Electrical cabinets in unheated rooms and outdoors collect condensation overnight, and it corrodes terminals and trips controls. Cabinet builders need a small fanless tubular heater with its own adjustable thermostat, to keep the air inside above the dew point.

The heater stands on the cabinet floor and runs unattended from a 15 A fused branch. An electrician fits it, turns the thermostat by hand to the temperature wanted and closes the door. The cabinet is opened only with the supply isolated. A failed thermostat must be replaceable without scrapping the heater.

The maker is a general electrical-appliance firm. It has press, sheet, machining, welding and assembly shops, and regular suppliers of mouldings, castings, ceramics, rubber, springs, plating, heat treatment and standard hardware.

| Subject | Target or limit |
|---|---|
| Volume | 3,000 a year |
| Heat at 120 V, 60 Hz | 85 to 115 W |
| Thermostat setting | At least 5 to 55 °C in under one turn, clockwise for warmer |
| Hand torque against either end of the setting | 0.2 N·m without damage |
| Space, with terminals, wire loops and control but without the supply cord | 260 mm long, 45 mm deep, 120 mm high |
| Mass without cord | 0.4 kg at most |
| Mounting | Two No. 8 screws already in the floor, 101.6 mm apart, tightened from above with a 1/4 inch shank screwdriver |
| Earthing | Cabinet wire with an M4 ring terminal; one spare 6.35 x 0.8 mm push-on point on the metalwork |
| Pull on the cord | 30 N |
| Insulation, live to metalwork | 1,000 V for 60 s |

## Design

**What 100 W in this space means**

100 W at 120 V is 0.83 A and 144 ohms. The current is small and resistive, so the contacts have an easy duty. The hard parts are spreading the heat without a fan, keeping wires and seals away from it, and getting a 50 K setting range from a few tenths of a millimetre of adjustment.

**A hairpin, standing on edge**

A straight element needs a cold end and a terminal at each end, about 65 mm apiece. In 260 mm that leaves 130 mm heated. On an 8 mm sheath this is 100 W / 33 cm² = 3 W/cm². A hairpin has about 298 mm heated, so 100 W / 75 cm² = 1.3 W/cm², and both terminals come out at one end.

Laid flat, the hairpin is 33.4 + 8 = 41.4 mm deep, which leaves no room in 45 mm for a screwdriver in front of it. It therefore stands on edge, one leg above the other.

**Where the thermostat goes**

The thermostat with its push-on terminals is about 60 mm long. Placed beyond the lugs, which end at 212 mm, it would bring the heater to about 272 mm. It hangs instead under a shelf above the element, with its shaft pointing up. Warm air from the top slots passes it, so it reads warmer than the cabinet's average.

**One sheet for guard, foot and shelf**

The guard is galvanised steel, 177.8 mm long, folded into bottom, front, top, riser and shelf. At 1.0 mm it weighs about 205 g. At 1.5 mm it would add some 100 g and take the heater past 0.4 kg. At 0.8 mm, bending stress under a cord pull would rise by more than half.

At 3,000 a year it is turret-punched and bent four times on the brake. All 89 vents use one 12.9 x 6.5 mm slot tool. The keyholes bring each mounting screw plumb under a top slot, so a 1/4 inch shank reaches it in front of the sheath.

**The element and its cold ends**

The sheath is 304 stainless, 8 x 0.8 mm. Inside, 0.15 mm nickel-chromium wire is wound on a 2.7 mm core at 1.25 mm pitch, giving 2.16 m. That is 1.09 x 2.16 / 0.0177 = 133 ohms cold and about 141 ohms hot.

Magnesium oxide insulates it, 1.7 mm thick round the coil. The tube is filled straight at 10 mm diameter and rolled down to 8 mm, which packs the powder. It is then annealed and bent. Bending disturbs the packing, so flats 0.3 mm deep are pressed into the bend on both sides, leaving 1.4 mm of oxide there.

Nickel-plated steel pins of 2.7 mm carry the current out. The coil ends about 28 mm inside the bracket, so the seals stay near an estimated 95 °C. Oxide draws moisture, so a silicone sleeve closes each mouth, its wall squeezed 16 %.

Both legs are welded to a 1.2 mm stainless end bracket, riveted to the guard. The bend hangs free: 150 mm of stainless warmed by 380 K grows about 1 mm. The bracket also carries the tapped M4 earth collar.

**A thermostat without snap action**

A snap disc opens at one fixed temperature, so it cannot give a hand setting. An open bimetal can, and slow contacts are acceptable because 0.83 A of resistive alternating current goes out at its next zero.

Two stainless spring blades carry silver contacts. The lower blade, 0.2 mm thick, rides on a ceramic tip in the shaft. The upper, 0.15 mm, presses down on it. As the air warms, the bimetal curls up and its ceramic pin lifts the upper blade.

**Getting the range from the thread**

The shaft turns 270 degrees between stops. An M4 x 0.35 thread moves it 0.26 mm. The bowing blades enlarge that an estimated 4 to 4.5 times at the pin, to 1.05 to 1.18 mm. The bimetal moves 0.017 mm/K there, so the span is about 62 to 70 K. An ordinary M4 x 0.7 thread would double it and crowd the useful 50 K into about 100 degrees of turn.

The thread is left-hand, so clockwise raises the tip and the setting. A wave spring loads the thread and holds the setting by friction. An M2.5 screw inside the shaft shifts the tip 1 mm either way to absorb stack tolerances.

A brass key on the shaft meets a stop bent up from the base. At 0.2 N·m the force is 0.2 / 0.00515 = 39 N. Acting 7 mm above the base on a 3 x 1.2 mm section, it gives about 150 MPa. That is around the yield of soft sheet, and the model's base is still plain DC01. Case-hardening or a stronger steel must be specified before release.

**Holding the stack**

A hollow brass rivet clamps base, blades, tabs, bimetal and three steatite washers. A square steatite tube round it insulates the layers and keys them to the base. A disc spring keeps about 330 N on them, hot or cold.

The rivet is tapped M3, so one screw through the shelf holds the thermostat, and a tang in a second hole stops it turning. The spare earth tab lies at the bottom of the stack, bonded through rivet and screw. Pointing straight to the front, a 16 mm tab would put its push-on at 44 mm of depth and the wire's bend at about 52 mm, 7 mm too deep. The tab is therefore 15 mm long and swung 60 degrees forward from the straight live tab. An insulated push-on on it stays about 1.2 mm clear of the nearer live one and 1.5 mm clear of the bimetal.

**Making and buying**

Lugs, straight live tabs and blades are stamped, and contacts cold-headed. Shaft, bush and rivet are turned. The ceramics are pressed and fired, which asks for plain shapes and loose fits. The base, key, round plate, bent tab, earth tab and bimetal are laser-cut, which saves dies at this volume. Screws, blind rivets, springs, clip, strain relief and terminals are bought.

**Order of assembly**

1. Weld the coil to its pins, draw it through the straight tube and fill. Roll, anneal, bend and press the bend.
2. Weld the legs to the bracket, dry at 150 °C, fit the seals and weld on the lugs.
3. Rivet the element into the guard.
4. Build the base with bush, spring, shaft and key. Stack the thermostat, roll the rivet over, age at 200 °C, fit the tip and calibrate.
5. Swing the shaft up through the shelf's window and fit plate and screw.
6. Fit cord and link, then test.

**Check against the brief**

- Volume, 3,000 a year: met by these processes; cost not worked out.
- Heat: met by calculation, about 108 W cold and 102 W hot.
- Setting: 270 degrees, clockwise for warmer, met. The 62 to 70 K span covers 50 K on paper; to be tested in a cabinet, because the thermostat sits in the heater's own warm air. The model has no scale on the round plate and no mark on the shaft; both must be added to show the temperature wanted.
- Stop torque: to be tested. The stop sees about 150 MPa at 0.2 N·m, which leaves a plain DC01 base no sure margin. The base must be made stronger first, and the key's press fit and the bush's flare must be proved.
- Space: met with the spare earth tab free. About 230 mm long with wire loops, 40.8 mm deep over the rivet heads, 108 mm high to the shaft's top. With the spare earth tab in use, the middle of its push-on's slanted end lies 0.5 mm behind the guard's front, and the edge about 1 mm before it. A 3 mm wire turned aside there on a 6 mm radius goes 3 mm further forward, plus half its thickness: 39.7 - 0.5 + 3 + 1.5 = 43.7 mm deep. The radius is assumed, so this case must be tried with a real push-on and wire.
- Mass: met, 0.34 kg.
- Mounting: to be tested. The screws line up with the top slots, but a 6.35 mm shank has only 0.15 mm of play in a 6.5 mm slot.
- Earthing: met, with the M4 collar and the spare tab.
- Cord pull: to be tested. With 30 N at the shelf, the lowest row of front slots sees about 30 x 82 / 12.4 = 200 MPa if the bracket gives no help, and the shelf may sway an estimated 6 mm. DX51D has no guaranteed yield, so a stronger sheet grade or a stiffened front must be worked out first.
- Insulation: to be tested. The gap from the upper contact's tail to the base falls from 2.4 mm to about 1.6 mm when the bimetal lifts the blade fully.
- Replacing the thermostat: met, by pulling two push-ons and removing one screw. The element is harder to change, as two rivets must be drilled.
- Condensation on the heater itself: not shown. Corrosion and leakage at the bare lugs, blades and cut sheet edges need a trial in a damp cabinet.

There is no over-temperature cut-out, so welded contacts leave the sheath running at an estimated 400 °C. In an unattended cabinet that can start a fire, so safe unattended running is missed, and a thermal cut-off independent of the thermostat must be added before release. Its place, trip temperature and wiring have to be worked out. The sheath gets about as hot in any long normal run, so the cut-off has to sense the air or the guard. Trials must find a spot where it stays closed at the 55 °C setting and opens in time with the contacts welded. The model doesn't have this cut-off.

Some other weak spots stay open. The lugs and blades are bare and rely on the closed cabinet. Only friction holds the setting, so the cabinet trials must also check it for drift. The oxide's density and its grip on the pins must be proved on first pieces.

design.py (build123d, millimetres) builds the pieces and their assembly, and ends with product, the parts list, where each made piece names the folder of its shop programs. Its other words: bodies: what moves as one, the first standing still; joins: how the copies of a body hold; joints: a tree, each at 0 in the pose drawn; after: joints that move first; holds_by: the pair that keeps a setting, or hand, or load; stops: copies that meet at the end of a range; followers: pushed along until they touch; springs: their two ends; order: each copy with the way it comes from, and how far; show: about six seconds of the product at work; stands: false if it is held, hung or bolted down; mounted: what a wall, door or bench holds; set: formed after fitting; along: threaded on before the wire is fixed; pushed: stays until it is moved on; in_place: wound, tied or threaded where it sits; yearly: how many are made in a year; spec: the ratings, loads, sizes and flows of such a product; turn: leaves its place by turning; tools: tool points with their payload; harnesses: wires and cables with their ends, holds and runs, cut to length.

FILE: design.py
"""Tubular enclosure heater, 120 V 100 W, with an adjustable bimetal thermostat."""
from math import radians

from build123d import *


K = 0.38  # neutral line of a tight bend
FOOT = (Align.CENTER, Align.CENTER, Align.MIN)
HANG = (Align.CENTER, Align.CENTER, Align.MAX)
ONWARD = (Align.MIN, Align.CENTER)

# Guard
LENGTH, DEPTH, HEIGHT, FRONT, SHEET = 177.8, 39.7, 92, 63.5, 1
SHELF, MIDDLE = 28, FRONT / 2
BOTTOM = 31.8  # the bottom is as deep as the bracket
SLOT, PITCH = (12.9, 6.5), 19.05  # passes a 1/4 inch screwdriver
FRONT_ROWS, TOP_ROWS, TOP_Y, RISER_ROWS, RISER_Z = 14.4, 11.9, 7.9, 11.4, 72.6
SHELF_X, SHELF_Y = 16.7, (16.5, 31.7)
MOUNT_CENTRES, MOUNT_Y, KEYHOLE_D, KEYHOLE_W = 101.6, 9.5, 9.5, 4.5  # for No. 8 screws
KEYHOLE_RUN = Vector(6.35, TOP_Y - MOUNT_Y)  # brings each screw plumb under a top slot
SHAFT_X, SHAFT_Y, SCREW_HOLE = 102.2, 26, 3.4
WINDOW, WINDOW_Y = (15, 12), 27  # the thermostat's shaft swings up through it
CORD_X, CORD_HOLE, CORD_FLATS = 164.7, 11.1, 9.9  # 7/16 inch double-D strain-relief hole
RIVET_X, RIVET_CENTRES, RIVET_HOLE = 172.6, 46, 3.3

# End bracket
BRACKET_X, BRACKET_T, BRACKET_H, FLANGE, FLANGE_H, NOTCH_Y = 179.4, 1.2, 63, 12.3, 58, 4
LEG_HOLE, BEAD_LEG = 8.2, 1.8
EARTH_Y, EARTH_D, EARTH_PITCH = 20.5, 4, 0.7  # M4 collar for the cabinet's earth screw

# Element: filled as a straight tube with the coil taut on its axis, then rolled down, annealed and bent
SHEATH_D, SHEATH_WALL, BEND_R, BEND_X, MOUTH_X, ELEMENT_Y = 8, 0.8, 16.7, 24, 188, 16.3
FILLING_D = 10  # the tube as filled; rolling it down packs the oxide from 2.3 to 3.1 g/cm3
PRESS_IN, PRESS_RUN = 0.3, 4  # flats pressed into the bend pack its oxide again
MOUTH_CHAMFER, PIN_CHAMFER = 0.3, 0.4  # they lead the seals in
PIN_D, PIN_X, PIN_L = 2.7, 147, 57  # cold length
WIRE_D, COIL_PITCH, COIL_LAP = 0.15, 1.25, 3
SEAL_D, SEAL_BORE, SEAL_IN, SEAL_OUT = 6.6, 2.2, 5, 9
LUG_L, LUG_W, LUG_T = 15, 7.9, 1.2
DIMPLE_AT, DIMPLE_D, DIMPLE_H = 4, 3, 0.8
COLLAR_AT, COLLAR_H, LUG_THREAD, LUG_PITCH = 11, 1.2, 4.17, 0.794  # 8-32 UNC, three full threads

# Thermostat, slow make and break; places along the blades count from the stack's axis
TIP_AT, CONTACT_AT, PUSH_AT, ROOT_AT = 12, 18, 23.5, 6.5
STACK_D, WASHER_H, WASHER_EYE = 11, 2.4, 7.4
TUBE_W, TUBE_CORNER, TUBE_BORE, TUBE_H, EYE = 7, 1.3, 5, 11, 7.2  # a square tube keys all layers to the base
STEM_D, STEM_BORE, HEAD_D, HEAD_H, ROLL_D, ROLL_H = 4.8, 3.2, 9.6, 1.2, 7.4, 1
DISC_D, DISC_BORE, DISC_H = 10, 5.2, 0.56  # keeps 330 N on the stack, hot or cold
PLATE_D, PLATE_HOLE, PLATE_T, SCREW_D = 25.4, 12.5, 1.5, 3
PUSH_D, PUSH_FOOT, PUSH_H, PEG_D, PEG_H, PEG_HOLE = 7.5, 1.6, 5.8, 2, 2, 2.2
BASE_R, BASE_T = 6, 1.2
STOP_W, STOP_R, STOP_H, STOP_BEND, STOP_FILLET = 3, 4.7, 8.3, 0.6, 0.5
TANG_AT, TANG_W, TANG_H = 21.5, 2.8, 1.85  # keeps the base from turning on the shelf
BUSH_D, BUSH_H, BUSH_CHAMFER, BUSH_SEAT = 8, 4.6, 0.5, 5.5
SPIGOT_D, SPIGOT_BORE, FLARE_D, FLARE_H = BUSH_SEAT - 0.1, 4.3, 6.5, 0.3
THREAD_D, THREAD_PITCH, THREAD_L, RELIEF_D, RELIEF_W = 4, 0.35, 6.5, 3.5, 1.1  # M4 x 0.35 left-hand
KEY_D, KEY_T, KEY_BORE, KEY_TIGHT, KEY_REACH = 9, 1.5, 6.35, 0.05, 5.8
SHAFT_D, SHAFT_H, SHAFT_CHAMFER, SHOULDER_D, SHOULDER_H = 6, 12.6, 0.8, 7.6, 0.6
SEAT_D, SEAT_H, SEAT_LEAD = KEY_BORE + KEY_TIGHT, SHOULDER_H + KEY_T, 0.6  # the key's seat is knurled too
KNURL_L, KNURL_TEETH, KNURL_DEPTH = 7, 24, 0.15  # DIN 82 RAA 0.8
WAVE_D, WAVE_BORE, WAVE_H = 5.8, 4.3, 1.05  # 6 to 10 N on the thread
TRIM_D, TRIM_PITCH, TRIM_L, TRIM_RANGE = 2.5, 0.45, 4, 1  # M2.5 calibration screw, with 1 mm to go each way
SHAFT_BORE, RECESS_D, RECESS_H = 2.05, 3, 5
TIP_D, TIP_OUT, TIP_IN = 2, 5.9, 2.6  # beyond the shaft's end, and above its shoulder
BLADE_TILT, BLADE_BEND, TIP_HOLE, CLIP = 2, 1, 4.5, 0.9
UPPER_T, UPPER_L, UPPER_W = 0.15, 26, 7.5
LOWER_T, LOWER_L, LOWER_W = 0.2, 20.3, 9.5
BIMETAL_T, BIMETAL_L, BIMETAL_W = 0.4, 27.5, 9.5  # TB20110, 0.017 mm/K at the pin: 70 K over the shaft's 270 degrees
NOTCH_D = 4  # one corner is notched, so that the jig takes the bimetal only right side up
CONTACT_D, CONTACT_H, CROWN, SHANK_D, SHANK_HOLE, UPSET_D, UPSET_H = 3, 1.2, 0.2, 1.6, 1.7, 2.6, 0.4
TAB_W, TAB_T, TAB_HOLE, TAB_GRIP = 6.35, 0.8, 1.7, 8  # 6.35 x 0.8 quick-connect tab
TAB_L, BENT_L, BENT_AT, BENT_ANGLE, BENT_SWING = 16, 21, 9.5, 25, 12
EARTH_L, EARTH_SWING = 15, 60  # keeps the earth wire's push-on and bend inside 45 mm, clear of the live push-ons

# Wire terminals
PUSH_ON_L, RING_T, SLEEVE_FROM, SLEEVE_TO, RING_LEAN = 22.5, 0.8, 5.5, 16, 12
BARREL_R, LUG_SCREW_L, RELIEF_HEAD = 1.7, 4.76, 4.5

# Levels of the stack, from the shelf down: the underside of each layer
BASE_Z = HEIGHT - SHEET - HEAD_H - BASE_T
UPPER_Z = BASE_Z - WASHER_H - UPPER_T
LOWER_Z = UPPER_Z - TAB_T - WASHER_H - LOWER_T
BIMETAL_Z = LOWER_Z - TAB_T - WASHER_H - BIMETAL_T
EARTH_Z = BIMETAL_Z - TAB_T
GRIP = BASE_Z + BASE_T - EARTH_Z + DISC_H
WAVE_Z = BASE_Z + BASE_T + BUSH_H
SHAFT_Z = WAVE_Z + WAVE_H
TIP_L = TIP_OUT + THREAD_L + TIP_IN
STACK_X = SHAFT_X + TIP_AT
LUG_X, LUG_Y = MOUTH_X + SEAL_OUT, ELEMENT_Y - PIN_D / 2 - DIMPLE_H - LUG_T


def row(x, across, count):
    return [(x + i * PITCH, across) for i in range(count)]


FRONT_SLOTS = [row(PITCH * (1 + i % 2 / 2), MIDDLE + (i - 1.5) * FRONT_ROWS, 8) for i in range(4)]
TOP_SLOTS = [row(PITCH * (1 + i % 2) / 2, TOP_Y + i * TOP_ROWS, 9 - i % 2) for i in range(3)]
RISER_SLOTS = [row(PITCH * (1 - i / 2), RISER_Z + i * RISER_ROWS, 8 + i) for i in range(2)]
SHELF_SLOTS = [row(SHELF_X, SHELF_Y[0], 8), row(SHELF_X, SHELF_Y[1], 4), row(SHELF_X + 6 * PITCH, SHELF_Y[1], 2)]
KEYHOLES = [((LENGTH + side * MOUNT_CENTRES) / 2, MOUNT_Y) for side in (-1, 1)]
RIVETS = [(RIVET_X, MIDDLE + side * RIVET_CENTRES / 2) for side in (1, -1)]
SHELF_HOLES = [(STACK_X, SHAFT_Y), (STACK_X - TANG_AT, SHAFT_Y)]
LEGS = [MIDDLE + BEND_R, MIDDLE - BEND_R]


def double_d(d, flats):
    with BuildSketch() as outline:
        Circle(d / 2)
        Rectangle(flats, d, mode=Mode.INTERSECT)
    return outline.sketch


def make_guard():
    """One sheet: bottom with two keyholes, front, top, riser and shelf."""
    m, cord_hole = SHEET / 2, double_d(CORD_HOLE, CORD_FLATS)
    with BuildPart() as guard:
        with BuildSketch(Plane.YZ):
            with BuildLine():
                FilletPolyline((BOTTOM, m), (m, m), (m, FRONT - m), (DEPTH - m, FRONT - m),
                               (DEPTH - m, HEIGHT - m), (DEPTH - SHELF, HEIGHT - m), radius=SHEET + m)
            trace(line_width=SHEET)
        extrude(amount=LENGTH, dir=(1, 0, 0))
        for plane, rows in ((Plane.XZ, FRONT_SLOTS), (Plane.XY.offset(FRONT), TOP_SLOTS),
                            (Plane.XZ.offset(SHEET - DEPTH), RISER_SLOTS), (Plane.XY.offset(HEIGHT), SHELF_SLOTS)):
            with BuildSketch(plane), Locations(sum(rows, [])):
                SlotOverall(*SLOT)
            extrude(amount=-SHEET, mode=Mode.SUBTRACT)
        with BuildSketch(Plane.XZ), Locations(RIVETS):
            Circle(RIVET_HOLE / 2)
        with BuildSketch(Plane.XY.offset(HEIGHT)):
            with Locations(SHELF_HOLES):
                Circle(SCREW_HOLE / 2)
            with Locations((SHAFT_X, WINDOW_Y)):
                SlotOverall(*WINDOW, rotation=90)
            with Locations((CORD_X, SHAFT_Y)):
                add(cord_hole)
        with BuildSketch(Plane.XY.offset(SHEET)), Locations(KEYHOLES):
            Circle(KEYHOLE_D / 2)
            SlotCenterPoint(KEYHOLE_RUN / 2, KEYHOLE_RUN, KEYHOLE_W)
        extrude(amount=-SHEET, mode=Mode.SUBTRACT)
    return guard.part


def make_bracket():
    m = BRACKET_T / 2
    with BuildPart() as bracket:
        with BuildSketch(Plane.XY.offset(MIDDLE)):
            with BuildLine():
                FilletPolyline((-FLANGE, SHEET + m), (-m, SHEET + m), (-m, BOTTOM), radius=BRACKET_T + m)
            trace(line_width=BRACKET_T)
        extrude(amount=FLANGE_H / 2, both=True)
        with BuildSketch(Plane.YZ), Locations((NOTCH_Y, MIDDLE)):
            Rectangle(BOTTOM - NOTCH_Y, BRACKET_H, align=ONWARD)
        extrude(amount=-BRACKET_T)
        with Locations(Plane.YZ * Pos(EARTH_Y, MIDDLE)):
            Cylinder((EARTH_D + BRACKET_T) / 2, BRACKET_T + COLLAR_H, align=HANG)
            Hole(EARTH_D / 2)
        with BuildSketch(Plane.YZ), Locations([(ELEMENT_Y, z) for z in LEGS]):
            Circle(LEG_HOLE / 2)
        with BuildSketch(Plane.XZ.offset(-SHEET)), Locations([(x - BRACKET_X, z) for x, z in RIVETS]):
            Circle(RIVET_HOLE / 2)
        extrude(amount=-BRACKET_T, mode=Mode.SUBTRACT)
    return bracket.part


def hairpin(d, end_x, pressed=False):
    """A rod along the element's middle line, about the centre of the bend."""
    leg, flat = end_x - BEND_X, d / 2 - PRESS_IN
    with BuildPart() as rod:
        with BuildLine(Plane.XZ):
            Line((leg, BEND_R), (0, BEND_R))
            CenterArc((0, 0), BEND_R, 90, 180)
            Line((0, -BEND_R), (leg, -BEND_R))
        with BuildSketch(Plane.YZ.offset(leg)), Locations((0, BEND_R)):
            Circle(d / 2)
        sweep()
        if pressed:
            with BuildSketch():
                Polygon((-BEND_R - d, flat), (PRESS_RUN, flat), (2 * PRESS_RUN, flat + 1), (-BEND_R - d, flat + 1), align=None)
                mirror(about=Plane.XZ)
            extrude(amount=BEND_R + d, both=True, mode=Mode.SUBTRACT)
    return rod.part


def less(solid, *hollows):
    with BuildPart() as part:
        add(solid)
        for hollow in hollows:
            add(hollow, mode=Mode.SUBTRACT)
    return part.part


def make_sheath(pressed=True):
    tube = less(hairpin(SHEATH_D, MOUTH_X, pressed), hairpin(SHEATH_D - 2 * SHEATH_WALL, MOUTH_X, pressed))
    with BuildPart() as sheath:
        add(tube)
        chamfer(sheath.edges().group_by(Axis.X)[-1], MOUTH_CHAMFER)
    return sheath.part


def make_coil():
    return less(hairpin(PIN_D + 2 * WIRE_D, PIN_X + COIL_LAP), hairpin(PIN_D, MOUTH_X))


def make_fill():
    # Insulation between coil and sheath
    return less(hairpin(SHEATH_D - 2 * SHEATH_WALL, MOUTH_X - SEAL_IN, pressed=True),
                hairpin(PIN_D, MOUTH_X), hairpin(PIN_D + 2 * WIRE_D, PIN_X + COIL_LAP))


def make_cold_pin():
    with BuildPart() as pin:
        Cylinder(PIN_D / 2, PIN_L, align=FOOT)
        chamfer(pin.edges().filter_by(GeomType.CIRCLE), PIN_CHAMFER)
    return pin.part


def ring(d, bore, h):
    with BuildPart() as part:
        Cylinder(d / 2, h, align=FOOT)
        Hole(bore / 2)
    return part.part


def turned(*profile):
    """A round piece from its (radius, z) corners."""
    with BuildPart() as part:
        with BuildSketch(Plane.XZ):
            Polygon(*profile, align=None)
        revolve()
    return part.part


def make_end_seal():
    # Free size: its wall is squeezed 16 % between pin and sheath
    return ring(SEAL_D, SEAL_BORE, SEAL_IN + SEAL_OUT)


def make_lug():
    """Screw lug with a welding dimple and a tapped collar."""
    with BuildPart() as lug:
        with BuildSketch():
            RectangleRounded(LUG_L, LUG_W, LUG_T / 2, align=ONWARD)
        extrude(amount=LUG_T)
        for z, mode in ((LUG_T, Mode.ADD), (0, Mode.SUBTRACT)):
            with Locations((DIMPLE_AT, 0, z)):
                Cone(DIMPLE_D / 2 + DIMPLE_H, DIMPLE_D / 2, DIMPLE_H, align=FOOT, mode=mode)
        with Locations((COLLAR_AT, 0, 0)):
            Cylinder((LUG_THREAD + LUG_T) / 2, LUG_T + COLLAR_H, align=FOOT)
            Hole(LUG_THREAD / 2)
    return lug.part


def eye(width, swing=0):
    """The stack tube's square, with clipped corners."""
    with BuildSketch() as square:
        Rectangle(width, width, rotation=swing)
        chamfer(square.vertices(), TUBE_CORNER)
    return square.sketch


def base_plan():
    """The flat part of the base, without stop and tang; +x runs along the blades."""
    square = eye(EYE)
    with BuildSketch() as plan:
        with Locations((0, -BASE_R)):
            Rectangle(TIP_AT + BASE_R, BASE_R + STOP_R - STOP_BEND, align=Align.MIN)
        fillet(plan.vertices().group_by(Axis.X)[-1], BASE_T)
        Circle(BASE_R)
        add(square, mode=Mode.SUBTRACT)
    return plan.sketch


def make_base():
    """Carries the bush; the stop is bent up from its edge, the tang from its end."""
    plan, root, top, m = base_plan(), STOP_R - STOP_BEND, BASE_T + STOP_BEND, BASE_T / 2
    with BuildPart() as base:
        extrude(plan, BASE_T)
        with BuildSketch(Plane.XZ):
            with BuildLine():
                FilletPolyline((TIP_AT, m), (TANG_AT, m), (TANG_AT, BASE_T + TANG_H), radius=STOP_BEND + m)
            trace(line_width=BASE_T)
        extrude(amount=TANG_W / 2, both=True)
        with BuildSketch(Plane.XZ.offset(-root)), Locations((TIP_AT, BASE_T / 2)):
            Rectangle(STOP_W + 2 * STOP_FILLET, BASE_T)
        revolve(axis=Axis((0, root, top), (1, 0, 0)), revolution_arc=90)
        with BuildSketch(), Locations((TIP_AT, root + STOP_W / 2)), GridLocations(2 * STOP_W, 0, 2, 1):
            RectangleRounded(STOP_W, STOP_W, STOP_FILLET)
        extrude(amount=top, mode=Mode.SUBTRACT)
        with Locations((TIP_AT, STOP_R + BASE_T / 2, top)):
            Box(STOP_W, BASE_T, STOP_H - STOP_BEND, align=FOOT)
        with Locations((TIP_AT, 0)):
            Hole(BUSH_SEAT / 2)
    return base.part


def make_bush(flare_d=FLARE_D, flare_h=FLARE_H):
    """Threaded bush, its spigot flared under the base."""
    end = -BASE_T - flare_h
    return turned((THREAD_D / 2, BUSH_H), (THREAD_D / 2, 0), (SPIGOT_BORE / 2, 0), (SPIGOT_BORE / 2, end),
                  (flare_d / 2, end), (flare_d / 2, -BASE_T), (SPIGOT_D / 2, -BASE_T), (SPIGOT_D / 2, 0),
                  (BUSH_D / 2 - BUSH_CHAMFER, 0), (BUSH_D / 2, BUSH_CHAMFER), (BUSH_D / 2, BUSH_H))


def make_shaft():
    """Hollow: the tip slides in its bore, under the calibration screw."""
    lead_in = (THREAD_D - RELIEF_D) / 2
    blank = turned((0, SHAFT_H), (0, -THREAD_L), (RELIEF_D / 2, -THREAD_L), (THREAD_D / 2, lead_in - THREAD_L),
                   (THREAD_D / 2, -RELIEF_W), (RELIEF_D / 2, -RELIEF_W), (RELIEF_D / 2, 0), (SHOULDER_D / 2, 0),
                   (SHOULDER_D / 2, SHOULDER_H), (SEAT_D / 2, SHOULDER_H), (SEAT_D / 2, SEAT_H),
                   (SHAFT_D / 2, SEAT_H + SEAT_LEAD), (SHAFT_D / 2, SHAFT_H))
    with BuildPart() as shaft:
        add(blank)
        chamfer(shaft.edges().sort_by(Axis.Z)[-1], SHAFT_CHAMFER)
        with Locations((0, 0, SHAFT_H)):
            CounterBoreHole(SHAFT_BORE / 2, RECESS_D / 2, RECESS_H)
            Hole(TRIM_D / 2, SHAFT_H - TIP_IN + TRIM_RANGE)
        with BuildSketch(Plane.XY.offset(SHAFT_H)), PolarLocations(SHAFT_D / 2, KNURL_TEETH):
            RegularPolygon(KNURL_DEPTH, 4)
        extrude(amount=-KNURL_L, mode=Mode.SUBTRACT)
    return shaft.part


def key_flat(bore=KEY_BORE):
    """A ring with a nose whose flanks meet the stop's edges flat, three quarters of a turn apart."""
    with BuildSketch() as flat:
        with Locations((STOP_W / 2, STOP_W / 2)):
            Rectangle(KEY_REACH, KEY_REACH, align=Align.MIN)
        Circle(KEY_REACH, mode=Mode.INTERSECT)
        Circle(KEY_D / 2)
        Circle(bore / 2, mode=Mode.SUBTRACT)
    return flat.sketch


def plate(flat, t):
    with BuildPart() as part:
        extrude(flat, t)
    return part.part


def make_stop_key():
    return plate(key_flat(), KEY_T)


def make_round_plate():
    with BuildPart() as disc:
        with BuildSketch():
            Circle(PLATE_D / 2)
            Circle(PLATE_HOLE / 2, mode=Mode.SUBTRACT)
            # Notch for the mounting screw
            SlotCenterPoint((TIP_AT + 2, 0), (TIP_AT, 0), SCREW_HOLE, mode=Mode.SUBTRACT)
        extrude(amount=PLATE_T)
    return disc.part


def make_stack_rivet(roll_d=ROLL_D, roll_h=ROLL_H):
    """Hollow rivet, tapped M3 for the mounting screw: its head seats on the shelf, its tail is rolled over the disc spring."""
    with BuildPart() as rivet:
        Cylinder(HEAD_D / 2, HEAD_H, align=HANG)
        Cylinder(STEM_D / 2, GRIP, align=FOOT)
        with Locations((0, 0, GRIP + roll_h)):
            Cylinder(roll_d / 2, roll_h, align=HANG)
            CounterBoreHole(SCREW_D / 2, STEM_BORE / 2, roll_h + BASE_T)
    return rivet.part


def make_stack_tube():
    square = eye(TUBE_W)
    with BuildPart() as tube:
        extrude(square, TUBE_H)
        Hole(TUBE_BORE / 2)
    return tube.part


def make_stack_washer():
    square = eye(WASHER_EYE)
    with BuildPart() as washer:
        Cylinder(STACK_D / 2, WASHER_H, align=FOOT)
        extrude(square, WASHER_H, mode=Mode.SUBTRACT)
    return washer.part


def make_shaft_tip():
    """Insulating rod; its ball end bears on the lower blade on the shaft's axis."""
    with BuildPart() as tip:
        Cylinder(TIP_D / 2, TIP_L - TIP_D / 2, align=FOOT)
        Sphere(TIP_D / 2)
    return tip.part


def make_push_pin():
    with BuildPart() as pin:
        Cylinder(PUSH_D / 2, PUSH_FOOT, align=FOOT)
        fillet(pin.edges().sort_by(Axis.Z)[-1], 0.5)
        Cone(1.7, 0.7, PUSH_H, align=FOOT)
        Cylinder(PEG_D / 2, PEG_H, align=HANG)
    return pin.part


def make_contact(grip, shank_d=SHANK_HOLE, upset_d=UPSET_D):
    """Domed contact rivet, its shank swelled in the hole and upset behind a blade that is grip thick."""
    with BuildPart() as contact:
        with BuildSketch(Plane.XZ):
            with BuildLine():
                rim = Polyline((0, CONTACT_H), (0, 0), (CONTACT_D / 2, 0), (CONTACT_D / 2, CONTACT_H - CROWN))
                TangentArc(rim @ 0, rim @ 1, tangent=(1, 0))
            make_face()
        revolve()
        Cylinder(shank_d / 2, grip, align=HANG)
        with Locations((0, 0, -grip)):
            Cylinder(upset_d / 2, UPSET_H, align=HANG)
    return contact.part


def leaf_flat(length, width, *holes, swing=0, notch=0):
    """Blank of a blade or tab: an eye for the stack and a tongue with clipped corners."""
    square = eye(EYE, swing)
    with BuildSketch() as flat:
        Rectangle(length, width, align=ONWARD)
        chamfer(flat.vertices().group_by(Axis.X)[-1], CLIP)
        Circle(STACK_D / 2)
        add(square, mode=Mode.SUBTRACT)
        for at, d in holes:
            with Locations((at, 0)):
                Circle(d / 2, mode=Mode.SUBTRACT)
        if notch:
            with Locations((length, -width / 2)):
                Circle(notch / 2, mode=Mode.SUBTRACT)
    return flat.sketch


def folded(flat, t, at, angle, radius):
    """A blank, bent across x = at; a positive angle folds it up."""
    half = radians(abs(angle)) * (radius + K * t) / 2
    blank = plate(flat, t)
    root = split(blank, Plane.YZ.offset(at - half), Keep.BOTTOM)
    tongue = split(blank, Plane.YZ.offset(at + half), Keep.TOP)
    axis = Axis((at - half, 0, t + radius if angle > 0 else -radius), (0, -angle, 0))
    with BuildPart() as part:
        add(root)
        revolve(root.faces().sort_by(Axis.X)[-1], axis, abs(angle))
        add(tongue.translate((-2 * half, 0, 0)).rotate(axis, abs(angle)))
    return part.part


LOWER_HOLES, TAB_HOLES = [(CONTACT_AT, SHANK_HOLE)], [(TAB_L - TAB_GRIP / 2, TAB_HOLE)]
UPPER_HOLES = [(TIP_AT, TIP_HOLE), *LOWER_HOLES]
UPPER_FLAT = leaf_flat(UPPER_L, UPPER_W, *UPPER_HOLES)
LOWER_FLAT = leaf_flat(LOWER_L, LOWER_W, *LOWER_HOLES)
BIMETAL_FLAT = leaf_flat(BIMETAL_L, BIMETAL_W, (PUSH_AT, PEG_HOLE), notch=NOTCH_D)
TAB_FLAT = leaf_flat(TAB_L, TAB_W, *TAB_HOLES)
BENT_FLAT = leaf_flat(BENT_L, TAB_W, (BENT_L - TAB_GRIP / 2, TAB_HOLE), swing=BENT_SWING)
EARTH_FLAT = leaf_flat(EARTH_L, TAB_W, (EARTH_L - TAB_GRIP / 2, TAB_HOLE), swing=EARTH_SWING)


def make_upper_blade():
    """The soft blade: sprung down onto the lower contact, lifted by the push pin."""
    return folded(UPPER_FLAT, UPPER_T, ROOT_AT, -BLADE_TILT, BLADE_BEND)


def make_lower_blade():
    """The stiff blade: sprung up against the shaft's tip."""
    return folded(LOWER_FLAT, LOWER_T, ROOT_AT, BLADE_TILT, BLADE_BEND)


def make_bimetal():
    """High-expansion side down, so that it curls upward as it warms."""
    return plate(BIMETAL_FLAT, BIMETAL_T)


def make_tab():
    return plate(TAB_FLAT, TAB_T)


def make_earth_tab():
    return plate(EARTH_FLAT, TAB_T)


def make_bent_tab():
    return folded(BENT_FLAT, TAB_T, BENT_AT, -BENT_ANGLE, TAB_T)


# Bought parts
def make_blind_rivet():
    grip = SHEET + BRACKET_T
    with BuildPart() as rivet:
        with BuildSketch(Plane.XZ):
            with BuildLine():
                body = Polyline((1.8, 1.1), (0.9, 1.1), (0.9, -grip - 3), (1.6, -grip - 3), (2.2, -grip - 1),
                                (2.2, -grip), (1.6, -grip), (1.6, 0), (3.25, 0), (3.25, 0.3))
                RadiusArc(body @ 0, body @ 1, 3)
            make_face()
        revolve()
    return rivet.part


def make_weld_bead():
    r = SHEATH_D / 2
    with BuildPart() as bead:
        with BuildSketch(Plane.XZ):
            with BuildLine():
                corner = Polyline((r, BEAD_LEG), (r, 0), (r + BEAD_LEG, 0))
                RadiusArc(corner @ 0, corner @ 1, 1.5 * BEAD_LEG)
            make_face()
        revolve()
    return bead.part


def make_calibration_screw():
    with BuildPart() as screw:
        Cylinder(TRIM_D / 2, TRIM_L, align=HANG)
        chamfer(screw.edges().sort_by(Axis.Z)[0], 0.3)
        with BuildSketch():
            RegularPolygon(0.65, 6, major_radius=False)
        extrude(amount=-2, mode=Mode.SUBTRACT)
    return screw.part


def make_lug_screw():
    with BuildPart() as screw:
        Cylinder(4.1, 2.6, align=FOOT)
        fillet(screw.edges().sort_by(Axis.Z)[-1], 1.4)
        Cylinder(LUG_THREAD / 2, LUG_SCREW_L, align=HANG)
        with Locations((0, 0, 1.3)):
            Box(9, 1.2, 2, align=FOOT, mode=Mode.SUBTRACT)
    return screw.part


def make_mounting_screw():
    with BuildPart() as screw:
        Cylinder(2.8, 2.4, align=FOOT)
        fillet(screw.edges().sort_by(Axis.Z)[-1], 1.3)
        Cylinder(SCREW_D / 2, 10, align=HANG)
        with Locations((0, 0, 0.9)):
            for angle in (0, 90):
                Box(2.8, 0.7, 2, rotation=(0, 0, angle), align=FOOT, mode=Mode.SUBTRACT)
    return screw.part


def make_strain_relief():
    with BuildPart() as bush:
        Cylinder(7.15, RELIEF_HEAD, align=FOOT)
        fillet(bush.edges().sort_by(Axis.Z)[-1], 0.8)
        Cylinder(CORD_HOLE / 2 - 0.05, SHEET, align=HANG)
        with Locations((0, 0, -SHEET)):
            Cone(CORD_HOLE / 2 - 0.4, CORD_HOLE / 2 + 0.4, 3, align=HANG)
        with GridLocations(CORD_FLATS - 0.1 + CORD_HOLE, 0, 2, 1):
            Box(CORD_HOLE, CORD_HOLE, CORD_HOLE, align=HANG, mode=Mode.SUBTRACT)
        Hole(2.95)  # pinches the cord, which is 6.2 across
    return bush.part


def make_receptacle():
    """The push-on's brass clip, along +z from its mouth."""
    with BuildPart() as clip:
        with BuildSketch():
            RectangleRounded(2.4, 7.6, 1)
        extrude(amount=TAB_GRIP + 1)
        Cylinder(1.2, PUSH_ON_L - 5, align=FOOT)
        Box(TAB_T - 0.05, TAB_W + 0.1, TAB_GRIP, align=FOOT, mode=Mode.SUBTRACT)
    return clip.part


def make_receptacle_sleeve():
    clip = make_receptacle()
    with BuildPart() as sleeve:
        with BuildSketch():
            RectangleRounded(4, 9.4, 1)
        extrude(amount=11.5)
        with BuildSketch(Plane.XZ):
            Polygon((0, 11), (1.9, 11), (1.9, 15.5), (3, 18), (3, PUSH_ON_L), (2.1, PUSH_ON_L),
                    (2.1, 19), (1.2, PUSH_ON_L - 5), (0, PUSH_ON_L - 5), align=None)
        revolve()
        add(clip, mode=Mode.SUBTRACT)
        Box(2 * TAB_T, TAB_W + 0.2, TAB_GRIP, align=FOOT, mode=Mode.SUBTRACT)
    return sleeve.part


def make_ring_terminal():
    with BuildPart() as terminal:
        with BuildSketch():
            Circle(4)
            Rectangle(SLEEVE_FROM, 4.6, align=ONWARD)
            Circle(2.2, mode=Mode.SUBTRACT)
        extrude(amount=RING_T)
        with BuildSketch(Plane.YZ.offset(SLEEVE_FROM - 0.5)), Locations((0, BARREL_R)):
            Circle(BARREL_R)
            Circle(0.9, mode=Mode.SUBTRACT)
        extrude(amount=6)
    return terminal.part


def make_ring_sleeve():
    return turned((BARREL_R, SLEEVE_FROM), (2.5, SLEEVE_FROM), (2.8, SLEEVE_TO), (2.1, SLEEVE_TO),
                  (BARREL_R, SLEEVE_FROM + 6))


def on_stack(z, swing=180):
    return Location((STACK_X, SHAFT_Y, z), (0, 0, swing))


def on_shaft(z):
    return Location((SHAFT_X, SHAFT_Y, z))


ALONG_X = Rot(0, 90, 0)
UPPER_ROOT = on_stack(UPPER_Z) * Location((ROOT_AT, 0, 0), (0, BLADE_TILT, 0))
LOWER_ROOT = on_stack(LOWER_Z + LOWER_T) * Location((ROOT_AT, 0, 0), (0, -BLADE_TILT, 0))
PUSH_ONS = [on_stack(UPPER_Z - TAB_T / 2, 0) * Pos(TAB_L - TAB_GRIP) * ALONG_X,
            on_stack(LOWER_Z - TAB_T / 2, -BENT_SWING) * Location((BENT_AT, 0, 0), (0, BENT_ANGLE, 0))
            * Pos(BENT_L - BENT_AT - TAB_GRIP) * ALONG_X]
RINGS = [Location((LUG_X + COLLAR_AT, LUG_Y, z), (90, 0, 90 - RING_LEAN)) for z in LEGS]
BARRELS = [place * Pos(0, 0, BARREL_R) * ALONG_X for place in RINGS]

if __name__ == "__main__":
    pin, seal, lug, lug_screw, rivet = make_cold_pin(), make_end_seal(), make_lug(), make_lug_screw(), make_blind_rivet()
    washer = make_stack_washer()
    assembly = Compound(children=[
        Location() * make_guard(),  # Guard-1
        # The cord has no earth core: the cabinet's earth wire is screwed to the bracket's outer face
        Location((BRACKET_X, 0, 0)) * make_bracket(),  # End bracket-1
        *[Location((x, 0, z), (90, 0, 0)) * rivet for x, z in RIVETS],  # Blind rivet
        Location((BEND_X, ELEMENT_Y, MIDDLE)) * make_sheath(),  # Sheath-1
        *[Location((BRACKET_X, ELEMENT_Y, z)) * ALONG_X * make_weld_bead() for z in LEGS],  # Weld bead
        Location((BEND_X, ELEMENT_Y, MIDDLE)) * make_coil(),  # Heating coil-1
        Location((BEND_X, ELEMENT_Y, MIDDLE)) * make_fill(),  # Oxide fill-1
        *[Location((PIN_X, ELEMENT_Y, z)) * ALONG_X * pin for z in LEGS],  # Cold pin
        *[Location((MOUTH_X - SEAL_IN, ELEMENT_Y, z)) * ALONG_X * seal for z in LEGS],  # End seal
        *[Location((LUG_X, LUG_Y, z), (-90, 0, 0)) * lug for z in LEGS],  # Terminal lug
        *[place * Location((0, 0, RING_T), (0, 0, turn)) * lug_screw for place, turn in zip(RINGS, (-20, 75))],  # Lug screw
        on_stack(BASE_Z + BASE_T) * Rot(180, 0, 0) * make_stack_rivet(),  # Stack rivet-1
        on_stack(EARTH_Z - DISC_H) * ring(DISC_D, DISC_BORE, DISC_H),  # Disc spring-1
        on_stack(EARTH_Z) * make_stack_tube(),  # Stack tube-1
        *[on_stack(z) * washer for z in (BIMETAL_Z + BIMETAL_T, LOWER_Z + LOWER_T, UPPER_Z + UPPER_T)],  # Stack washer
        # The free tab is on the thermostat's frame; rivet and screw bond it to the guard
        on_stack(EARTH_Z, -EARTH_SWING) * make_earth_tab(),  # Earth tab-1
        on_stack(UPPER_Z - TAB_T, 0) * make_tab(),  # Terminal tab-1
        on_stack(LOWER_Z - TAB_T, -BENT_SWING) * make_bent_tab(),  # Bent terminal tab-1
        on_stack(BIMETAL_Z) * make_bimetal(),  # Bimetal strip-1
        on_stack(BIMETAL_Z + BIMETAL_T) * Pos(PUSH_AT) * make_push_pin(),  # Push pin-1
        on_stack(BIMETAL_Z) * Location((PUSH_AT, 0, 0), (180, 0, 0)) * ring(6, PEG_D, 0.3),  # Pin clip-1
        on_stack(LOWER_Z) * make_lower_blade(),  # Lower contact spring-1
        on_stack(UPPER_Z) * make_upper_blade(),  # Upper contact spring-1
        LOWER_ROOT * Pos(CONTACT_AT - ROOT_AT) * make_contact(LOWER_T),  # Contact-1
        UPPER_ROOT * Pos(CONTACT_AT - ROOT_AT) * Rot(180, 0, 0) * make_contact(UPPER_T),  # Upper contact-1
        on_stack(BASE_Z) * make_base(),  # Thermostat base-1
        on_shaft(BASE_Z + BASE_T) * make_bush(),  # Threaded bush-1
        on_shaft(WAVE_Z) * ring(WAVE_D, WAVE_BORE, WAVE_H),  # Wave spring-1
        on_shaft(SHAFT_Z) * make_shaft(),  # Shaft-1
        on_shaft(SHAFT_Z - THREAD_L - TIP_OUT + TIP_D / 2) * make_shaft_tip(),  # Shaft tip-1
        on_shaft(SHAFT_Z + TIP_IN + TRIM_L) * make_calibration_screw(),  # Calibration screw-1
        on_shaft(SHAFT_Z + SHOULDER_H) * make_stop_key(),  # Stop key-1
        on_shaft(HEIGHT) * make_round_plate(),  # Round plate-1
        on_stack(HEIGHT + PLATE_T) * make_mounting_screw(),  # Mounting screw-1
        Location((CORD_X, SHAFT_Y, HEIGHT)) * make_strain_relief(),  # Strain relief-1
        *[place * make_receptacle() for place in PUSH_ONS],  # Push-on terminal
        *[place * make_receptacle_sleeve() for place in PUSH_ONS],  # Push-on sleeve
        *[place * make_ring_terminal() for place in RINGS],  # Ring terminal
        *[place * make_ring_sleeve() for place in BARRELS],  # Ring sleeve
    ])


def made(folder, material, finish, **more):
    return {"folder": folder, "material": material, "finish": finish, **more}


def thread(male, d, pitch, start, end, x=0):
    return [{"male": male, "d": d, "pitch": pitch, "from": [x, 0, start], "to": [x, 0, end]}]


def put(way, *copies, travel=30):
    return {"put": list(copies), "from": way, "travel": travel}


def blade(name, copy, z, span):
    """Bends where it leaves the stack; positive angles lift it."""
    return {"name": name, "type": "hinge", "on": "frame", "moves": name, "flexes": copy,
            "at": [STACK_X - ROOT_AT, SHAFT_Y, z], "axis": [0, 1, 0], "range": span}


def way_out(place):
    return list(place.z_axis.direction)


def wire_end(on, drawn, by, place):
    return {"on": on, "drawn": drawn, "by": by, "at": list(place.position), "out": way_out(place)}


TO_STAT = [place * Pos(0, 0, PUSH_ON_L) for place in PUSH_ONS]
TO_LUG = [place * Pos(0, 0, SLEEVE_TO) for place in BARRELS]
LIVE_WAY = [[171, 24, 80], [184, 23, 81], [197, 22, 82], [204, 17, 84], [205, 9, 86], [198, 3, 86], [186, 4, 84],
            [172, 10, 82], [159, 21, 84]]
NEUTRAL_WAY = [[172, 29, 80], [205, 25, 82], [217, 22, 80], [225, 19, 71], [226, 16, 58], [220, 14, 45]]
LINK_WAY = [[155, 20, 73], [166, 29, 76], [183, 20, 77], [203, 15, 79], [213, 12, 75]]
UP, DOWN, LEFT, RIGHT, FORE = [0, 0, 1], [0, 0, -1], [-1, 0, 0], [1, 0, 0], [0, -1, 0]
PUSH_ON = "insulated push-on terminal 6.35 x 0.8, AWG 22-16"
RING = "insulated ring terminal No. 8, AWG 22-16"
STACKED = ["@base", "Stack tube-1", "Stack washer-3", "@upper blade", "Terminal tab-1", "Stack washer-2", "@lower blade",
           "Bent terminal tab-1", "Stack washer-1", "@sensor", "Earth tab-1", "Disc spring-1"]
WARMEST, COLDEST = -90, 180
WIRE, AMPS = "AWG16 black 600 V", 0.83

product = {
    "name": "Tubular enclosure heater with thermostat",
    "yearly": 3000,
    "pieces": {
        "Guard": made("guard", "galvanised steel DX51D", "zinc steel"),
        "End bracket": made("bracket", "stainless steel 304", "stainless steel",
                            threads=[{"male": False, "d": EARTH_D, "pitch": EARTH_PITCH, "from": [0, EARTH_Y, MIDDLE],
                                      "to": [-BRACKET_T - COLLAR_H, EARTH_Y, MIDDLE]}]),
        "Sheath": made("sheath", "stainless steel 304", "blackened steel", set=True),  # the oxide of the anneal, no coat
        "Heating coil": made("coil", "nichrome", "steel", flexible=True),
        "Oxide fill": made("fill", "castable refractory ceramic", "white ceramic"),
        "Cold pin": made("cold_pin", "mild steel S235", "nickel"),
        "End seal": made("end_seal", "silicone", "#a52a22 rubber"),
        "Terminal lug": made("lug", "steel DC01", "nickel",
                             threads=thread(False, LUG_THREAD, LUG_PITCH, 0, LUG_T + COLLAR_H, COLLAR_AT)),
        "Stack rivet": made("stack_rivet", "brass C260", "brass", set=True,
                            threads=thread(False, SCREW_D, 0.5, -HEAD_H, GRIP - BASE_T)),
        "Stack tube": made("stack_tube", "ceramic steatite", "#d8ccb4 ceramic"),
        "Stack washer": made("stack_washer", "ceramic steatite", "#d8ccb4 ceramic"),
        "Terminal tab": made("tab", "brass C260", "nickel"),
        "Earth tab": made("earth_tab", "brass C260", "nickel"),
        "Bent terminal tab": made("bent_tab", "brass C260", "nickel"),
        "Bimetal strip": made("bimetal", "bimetal strip steel", "steel", flexible=True),
        "Push pin": made("push_pin", "ceramic steatite", "white ceramic"),
        "Lower contact spring": made("lower_blade", "stainless spring steel 301", "stainless steel", flexible=True),
        "Upper contact spring": made("upper_blade", "stainless spring steel 301", "stainless steel", flexible=True),
        "Contact": made("contact", "fine silver", "silver", set=True),
        "Upper contact": made("upper_contact", "fine silver", "silver", set=True),
        "Thermostat base": made("base", "steel DC01", "blackened steel"),  # black-passivated zinc
        "Threaded bush": made("bush", "brass C260", "brass", set=True,
                              threads=thread(False, THREAD_D, THREAD_PITCH, 0, BUSH_H)),
        "Shaft": made("shaft", "free-cutting steel 11SMnPb30", "nickel",
                      threads=thread(True, THREAD_D, THREAD_PITCH, -RELIEF_W, -THREAD_L)
                      + thread(False, TRIM_D, TRIM_PITCH, SHAFT_H - RECESS_H, TIP_IN - TRIM_RANGE)),
        "Shaft tip": made("shaft_tip", "ceramic steatite", "#d8ccb4 ceramic"),
        "Stop key": made("stop_key", "brass C260", "brass"),
        "Round plate": made("round_plate", "steel DC01", "nickel"),
        "Weld bead": {"bought": "TIG filler wire ER308L", "material": "stainless steel 304", "finish": "stainless steel"},
        "Blind rivet": {"bought": "blind rivet 3.2 x 6, dome head", "material": "steel", "finish": "zinc steel", "set": True},
        "Lug screw": {"bought": "slotted binding head screw 8-32 x 3/16", "material": "steel", "finish": "nickel",
                      "threads": thread(True, LUG_THREAD, LUG_PITCH, 0, -LUG_SCREW_L)},
        "Mounting screw": {"bought": "ISO7045 M3x10", "material": "steel", "finish": "zinc steel"},
        "Calibration screw": {"bought": "ISO4026 M2.5x4", "material": "steel", "finish": "zinc steel"},
        "Disc spring": {"bought": "disc spring DIN 2093 A 10, 10 x 5.2 x 0.5, free height 0.75",
                        "material": "stainless spring steel", "finish": "stainless steel"},
        "Wave spring": {"bought": "crest-to-crest wave spring, bore 6, shaft 4, free height 1.52, 12 N at 0.74",
                        "material": "stainless spring steel", "finish": "stainless steel"},
        "Pin clip": {"bought": "push-on retaining clip for a 2 mm stud", "material": "spring steel", "finish": "steel"},
        "Strain relief": {"bought": "snap-in strain relief bushing for HPN 16/2 cord, double-D hole 11.1 x 9.9",
                          "material": "PA6", "finish": "black plastic"},
        "Push-on terminal": {"bought": PUSH_ON, "material": "brass", "finish": "tin"},
        "Push-on sleeve": {"bought": PUSH_ON, "material": "PA6", "finish": "#cc4a2a plastic"},
        "Ring terminal": {"bought": RING, "material": "copper", "finish": "tin"},
        "Ring sleeve": {"bought": RING, "material": "PA6", "finish": "#b82228 plastic"},
    },
    "bodies": {"frame": ["Guard-1"], "shaft": ["Shaft-1", "Shaft tip-1", "Stop key-1", "Calibration screw-1"],
               "lower blade": ["Lower contact spring-1", "Contact-1"], "upper blade": ["Upper contact spring-1", "Upper contact-1"],
               "bimetal": ["Bimetal strip-1", "Push pin-1", "Pin clip-1"]},
    "joins": [
        ["Sheath-1", "End bracket-1", "weld"],  # TIG, round both legs
        *[[f"Weld bead-{i}", "End bracket-1", "weld"] for i in (1, 2)],
        *[["Oxide fill-1", copy, "glue"] for copy in ("Sheath-1", "Heating coil-1", "Cold pin-1", "Cold pin-2")],
        *[["Heating coil-1", f"Cold pin-{i}", "weld"] for i in (1, 2)],  # resistance welds
        *[[f"Terminal lug-{i}", f"Cold pin-{i}", "weld"] for i in (1, 2)],  # projection welds
        *[[f"End seal-{i}", "Sheath-1", "press"] for i in (1, 2)],
        ["Contact-1", "Lower contact spring-1", "stake"],
        ["Upper contact-1", "Upper contact spring-1", "stake"],
        ["Pin clip-1", "Push pin-1", "clamp"],
        ["Threaded bush-1", "Thermostat base-1", "stake"],
        ["Stack rivet-1", "Disc spring-1", "stake"],  # clamps all layers, which a jig holds in line meanwhile
        ["Calibration screw-1", "Shaft-1", "glue"],  # locking lacquer
        ["Stop key-1", "Shaft-1", "press"],  # onto the knurled seat, down to the shoulder
        ["Strain relief-1", "Guard-1", "snap"],
        # The clips spring open over the tabs and pull off by hand
        ["Push-on terminal-1", "Terminal tab-1", "press"],
        ["Push-on terminal-2", "Bent terminal tab-1", "press"],
    ],
    # Clockwise raises the tip and both blades, so the bimetal must get warmer to part the contacts.
    "joints": [{"name": "setting", "type": "screw", "on": "frame", "moves": "shaft", "at": [SHAFT_X, SHAFT_Y, SHAFT_Z],
                "axis": UP, "pitch": -THREAD_PITCH, "range": [WARMEST, COLDEST], "holds_by": ["Wave spring-1", "Shaft-1"]},
               blade("lower blade", "Lower contact spring-1", LOWER_Z, [-3, 2]),
               blade("upper blade", "Upper contact spring-1", UPPER_Z, [-3, 4]),
               {**blade("bimetal", "Bimetal strip-1", BIMETAL_Z, [-2, 4]), "holds_by": "load"}],
    "springs": [{"copy": "Wave spring-1", "from": ["frame", [SHAFT_X, SHAFT_Y, WAVE_Z]],
                 "to": ["shaft", [SHAFT_X, SHAFT_Y, SHAFT_Z]]}],
    "stops": [{"joint": "setting", "at": end, "between": ["Stop key-1", "Thermostat base-1"]} for end in (WARMEST, COLDEST)],
    # Both blades are preset: the lower one rides on the tip, and the upper one presses on it with 0.18 to 0.46 N.
    "followers": [{"joint": "lower blade", "between": ["Lower contact spring-1", "Shaft tip-1"], "toward": 1},
                  {"joint": "upper blade", "between": ["Upper contact-1", "Contact-1"], "pushed": True}],
    "order": [
        {"group": "winding", "steps": [{"put": ["Heating coil-1"]}, put(RIGHT, "Cold pin-1", "Cold pin-2")]},
        {"group": "straight element", "steps": [
            {"put": ["Sheath-1"]},  # upright in the filling machine
            put(RIGHT, "@winding", travel=190),  # drawn through, and held taut by its pins
            {"put": ["Oxide fill-1"], "in_place": "poured"}]},  # the nozzle centres the coil as it rises
        {"group": "element", "steps": [
            {"put": ["@straight element"]},  # now rolled down, annealed, bent, and its bend pressed
            put(RIGHT, "End bracket-1"),
            put(RIGHT, "Weld bead-1", "Weld bead-2"),
            put(RIGHT, "End seal-1", "End seal-2"),  # straight after drying at 150 C
            put(FORE, "Terminal lug-1", "Terminal lug-2")]},
        {"group": "sensor", "steps": [{"put": ["Bimetal strip-1"]}, put(UP, "Push pin-1"), put(DOWN, "Pin clip-1")]},
        {"group": "lower blade", "steps": [{"put": ["Lower contact spring-1"]}, put(UP, "Contact-1")]},
        {"group": "upper blade", "steps": [{"put": ["Upper contact spring-1"]}, put(DOWN, "Upper contact-1")]},
        {"group": "base", "steps": [
            {"put": ["Thermostat base-1"]}, put(UP, "Threaded bush-1"), put(UP, "Wave spring-1"), put(UP, "Shaft-1"),
            put(UP, "Stop key-1")]},  # the shaft's bare end stands on the press's anvil, so thread and base carry nothing
        {"group": "thermostat", "steps": [
            {"put": ["Stack rivet-1"]}, *[put(DOWN, layer) for layer in STACKED],
            put(UP, "Shaft tip-1"),  # once the riveted stack is aged at 200 C
            put(UP, "Calibration screw-1")]},  # set last, on the bench, and checked warm
        {"put": ["Guard-1"]},
        put([0, 1, 0], "@element", travel=50),
        put(FORE, "Blind rivet-1", "Blind rivet-2"),
        {"put": ["@thermostat"], "turn": {"at": [SHAFT_X, DEPTH - SHELF, HEIGHT + SHEET / 2], "axis": LEFT, "angle": 50},
         "path": [[0, 0, -4], [0, -50, 0]]},
        put(UP, "Round plate-1"),
        put(UP, "Mounting screw-1"),
        # The bush is closed on the cord and the terminals are crimped to the wires before they are fitted
        put(UP, "Strain relief-1"),
        *[put(way_out(place), f"Push-on terminal-{i}", f"Push-on sleeve-{i}", travel=10) for i, place in enumerate(PUSH_ONS, 1)],
        *[put(FORE, f"Ring terminal-{i}", f"Ring sleeve-{i}") for i in (1, 2)],
        put(FORE, "Lug screw-1", "Lug screw-2"),
    ],
    # No fuse or cut-out of its own: the cabinet's branch fuse protects it, and stuck contacts leave the sheath at 400 C.
    "harnesses": [
        {"name": "Cord", "after": "Lug screw-1",
         "ends": {"supply": {"by": "open", "at": [182, SHAFT_Y, 123], "out": [-0.65, 0, -0.76], "row": FORE},
                  "stat": wire_end("Terminal tab-1", "Push-on sleeve-1", "spade 6.3", TO_STAT[0]),
                  "lug": wire_end("Terminal lug-2", "Ring sleeve-2", "ring M4", TO_LUG[1])},
         "holds": {"bush": {"by": "Strain relief-1", "at": [CORD_X, SHAFT_Y, HEIGHT], "along": UP, "row": FORE}},
         "runs": [{"via": ["supply", 37, "bush"], "cover": "bonded"},  # the cord runs on to 914 mm
                  {"via": ["bush", 125, *LIVE_WAY, "stat"], "dressed": True},
                  ["bush", 120, *NEUTRAL_WAY, "lug"]],
         "wires": [["L", "supply.1", "stat.1", WIRE, AMPS], ["N", "supply.2", "lug.1", WIRE, AMPS]]},
        {"name": "Link", "after": "Lug screw-1",
         "ends": {"stat": wire_end("Bent terminal tab-1", "Push-on sleeve-2", "spade 6.3", TO_STAT[1]),
                  "lug": wire_end("Terminal lug-1", "Ring sleeve-1", "ring M4", TO_LUG[0])},
         "runs": [["stat", 88, *LINK_WAY, "lug"]],
         "wires": [["L switched", "stat.1", "lug.1", WIRE, AMPS]]},
    ],
    "show": [{"move": {"setting": WARMEST}, "seconds": 1},
             {"move": {"bimetal": 1.4}, "seconds": 0.5},  # the air warms
             {"move": {"bimetal": 3, "upper blade": 2.4}, "seconds": 0.7},  # the contacts part
             {"move": {"setting": COLDEST}, "seconds": 1.5},
             {"move": {"bimetal": -1.2, "upper blade": -1.6}, "seconds": 1.2},  # it cools and they close
             {"move": {"setting": 0, "bimetal": 0, "upper blade": 0}, "seconds": 1.1}],
    "stands": False,
    "mounted": ["Guard-1"],
    "spec": {"volts": 120, "watts": 100, "amps": AMPS, "hz": 60, "watts_lost": 100, "cooling": "AN", "ip": 0, "grams": 340,
             "hot": {"Sheath-1": 400, "Heating coil-1": 450},  # the heated length only; the cold ends stay near 95 C
             # The guard first slides along its keyholes, then lifts
             "swap": {"pull": UP, "grip": "Guard-1", "release": "two screws in keyholes", "live": False, "tools": True},
             "mates": [["Guard-1", f"holes {MOUNT_CENTRES}"], ["Earth tab-1", "quick-connect tab 6.35 x 0.8"],
                       ["End bracket-1", "M4"]]},
}
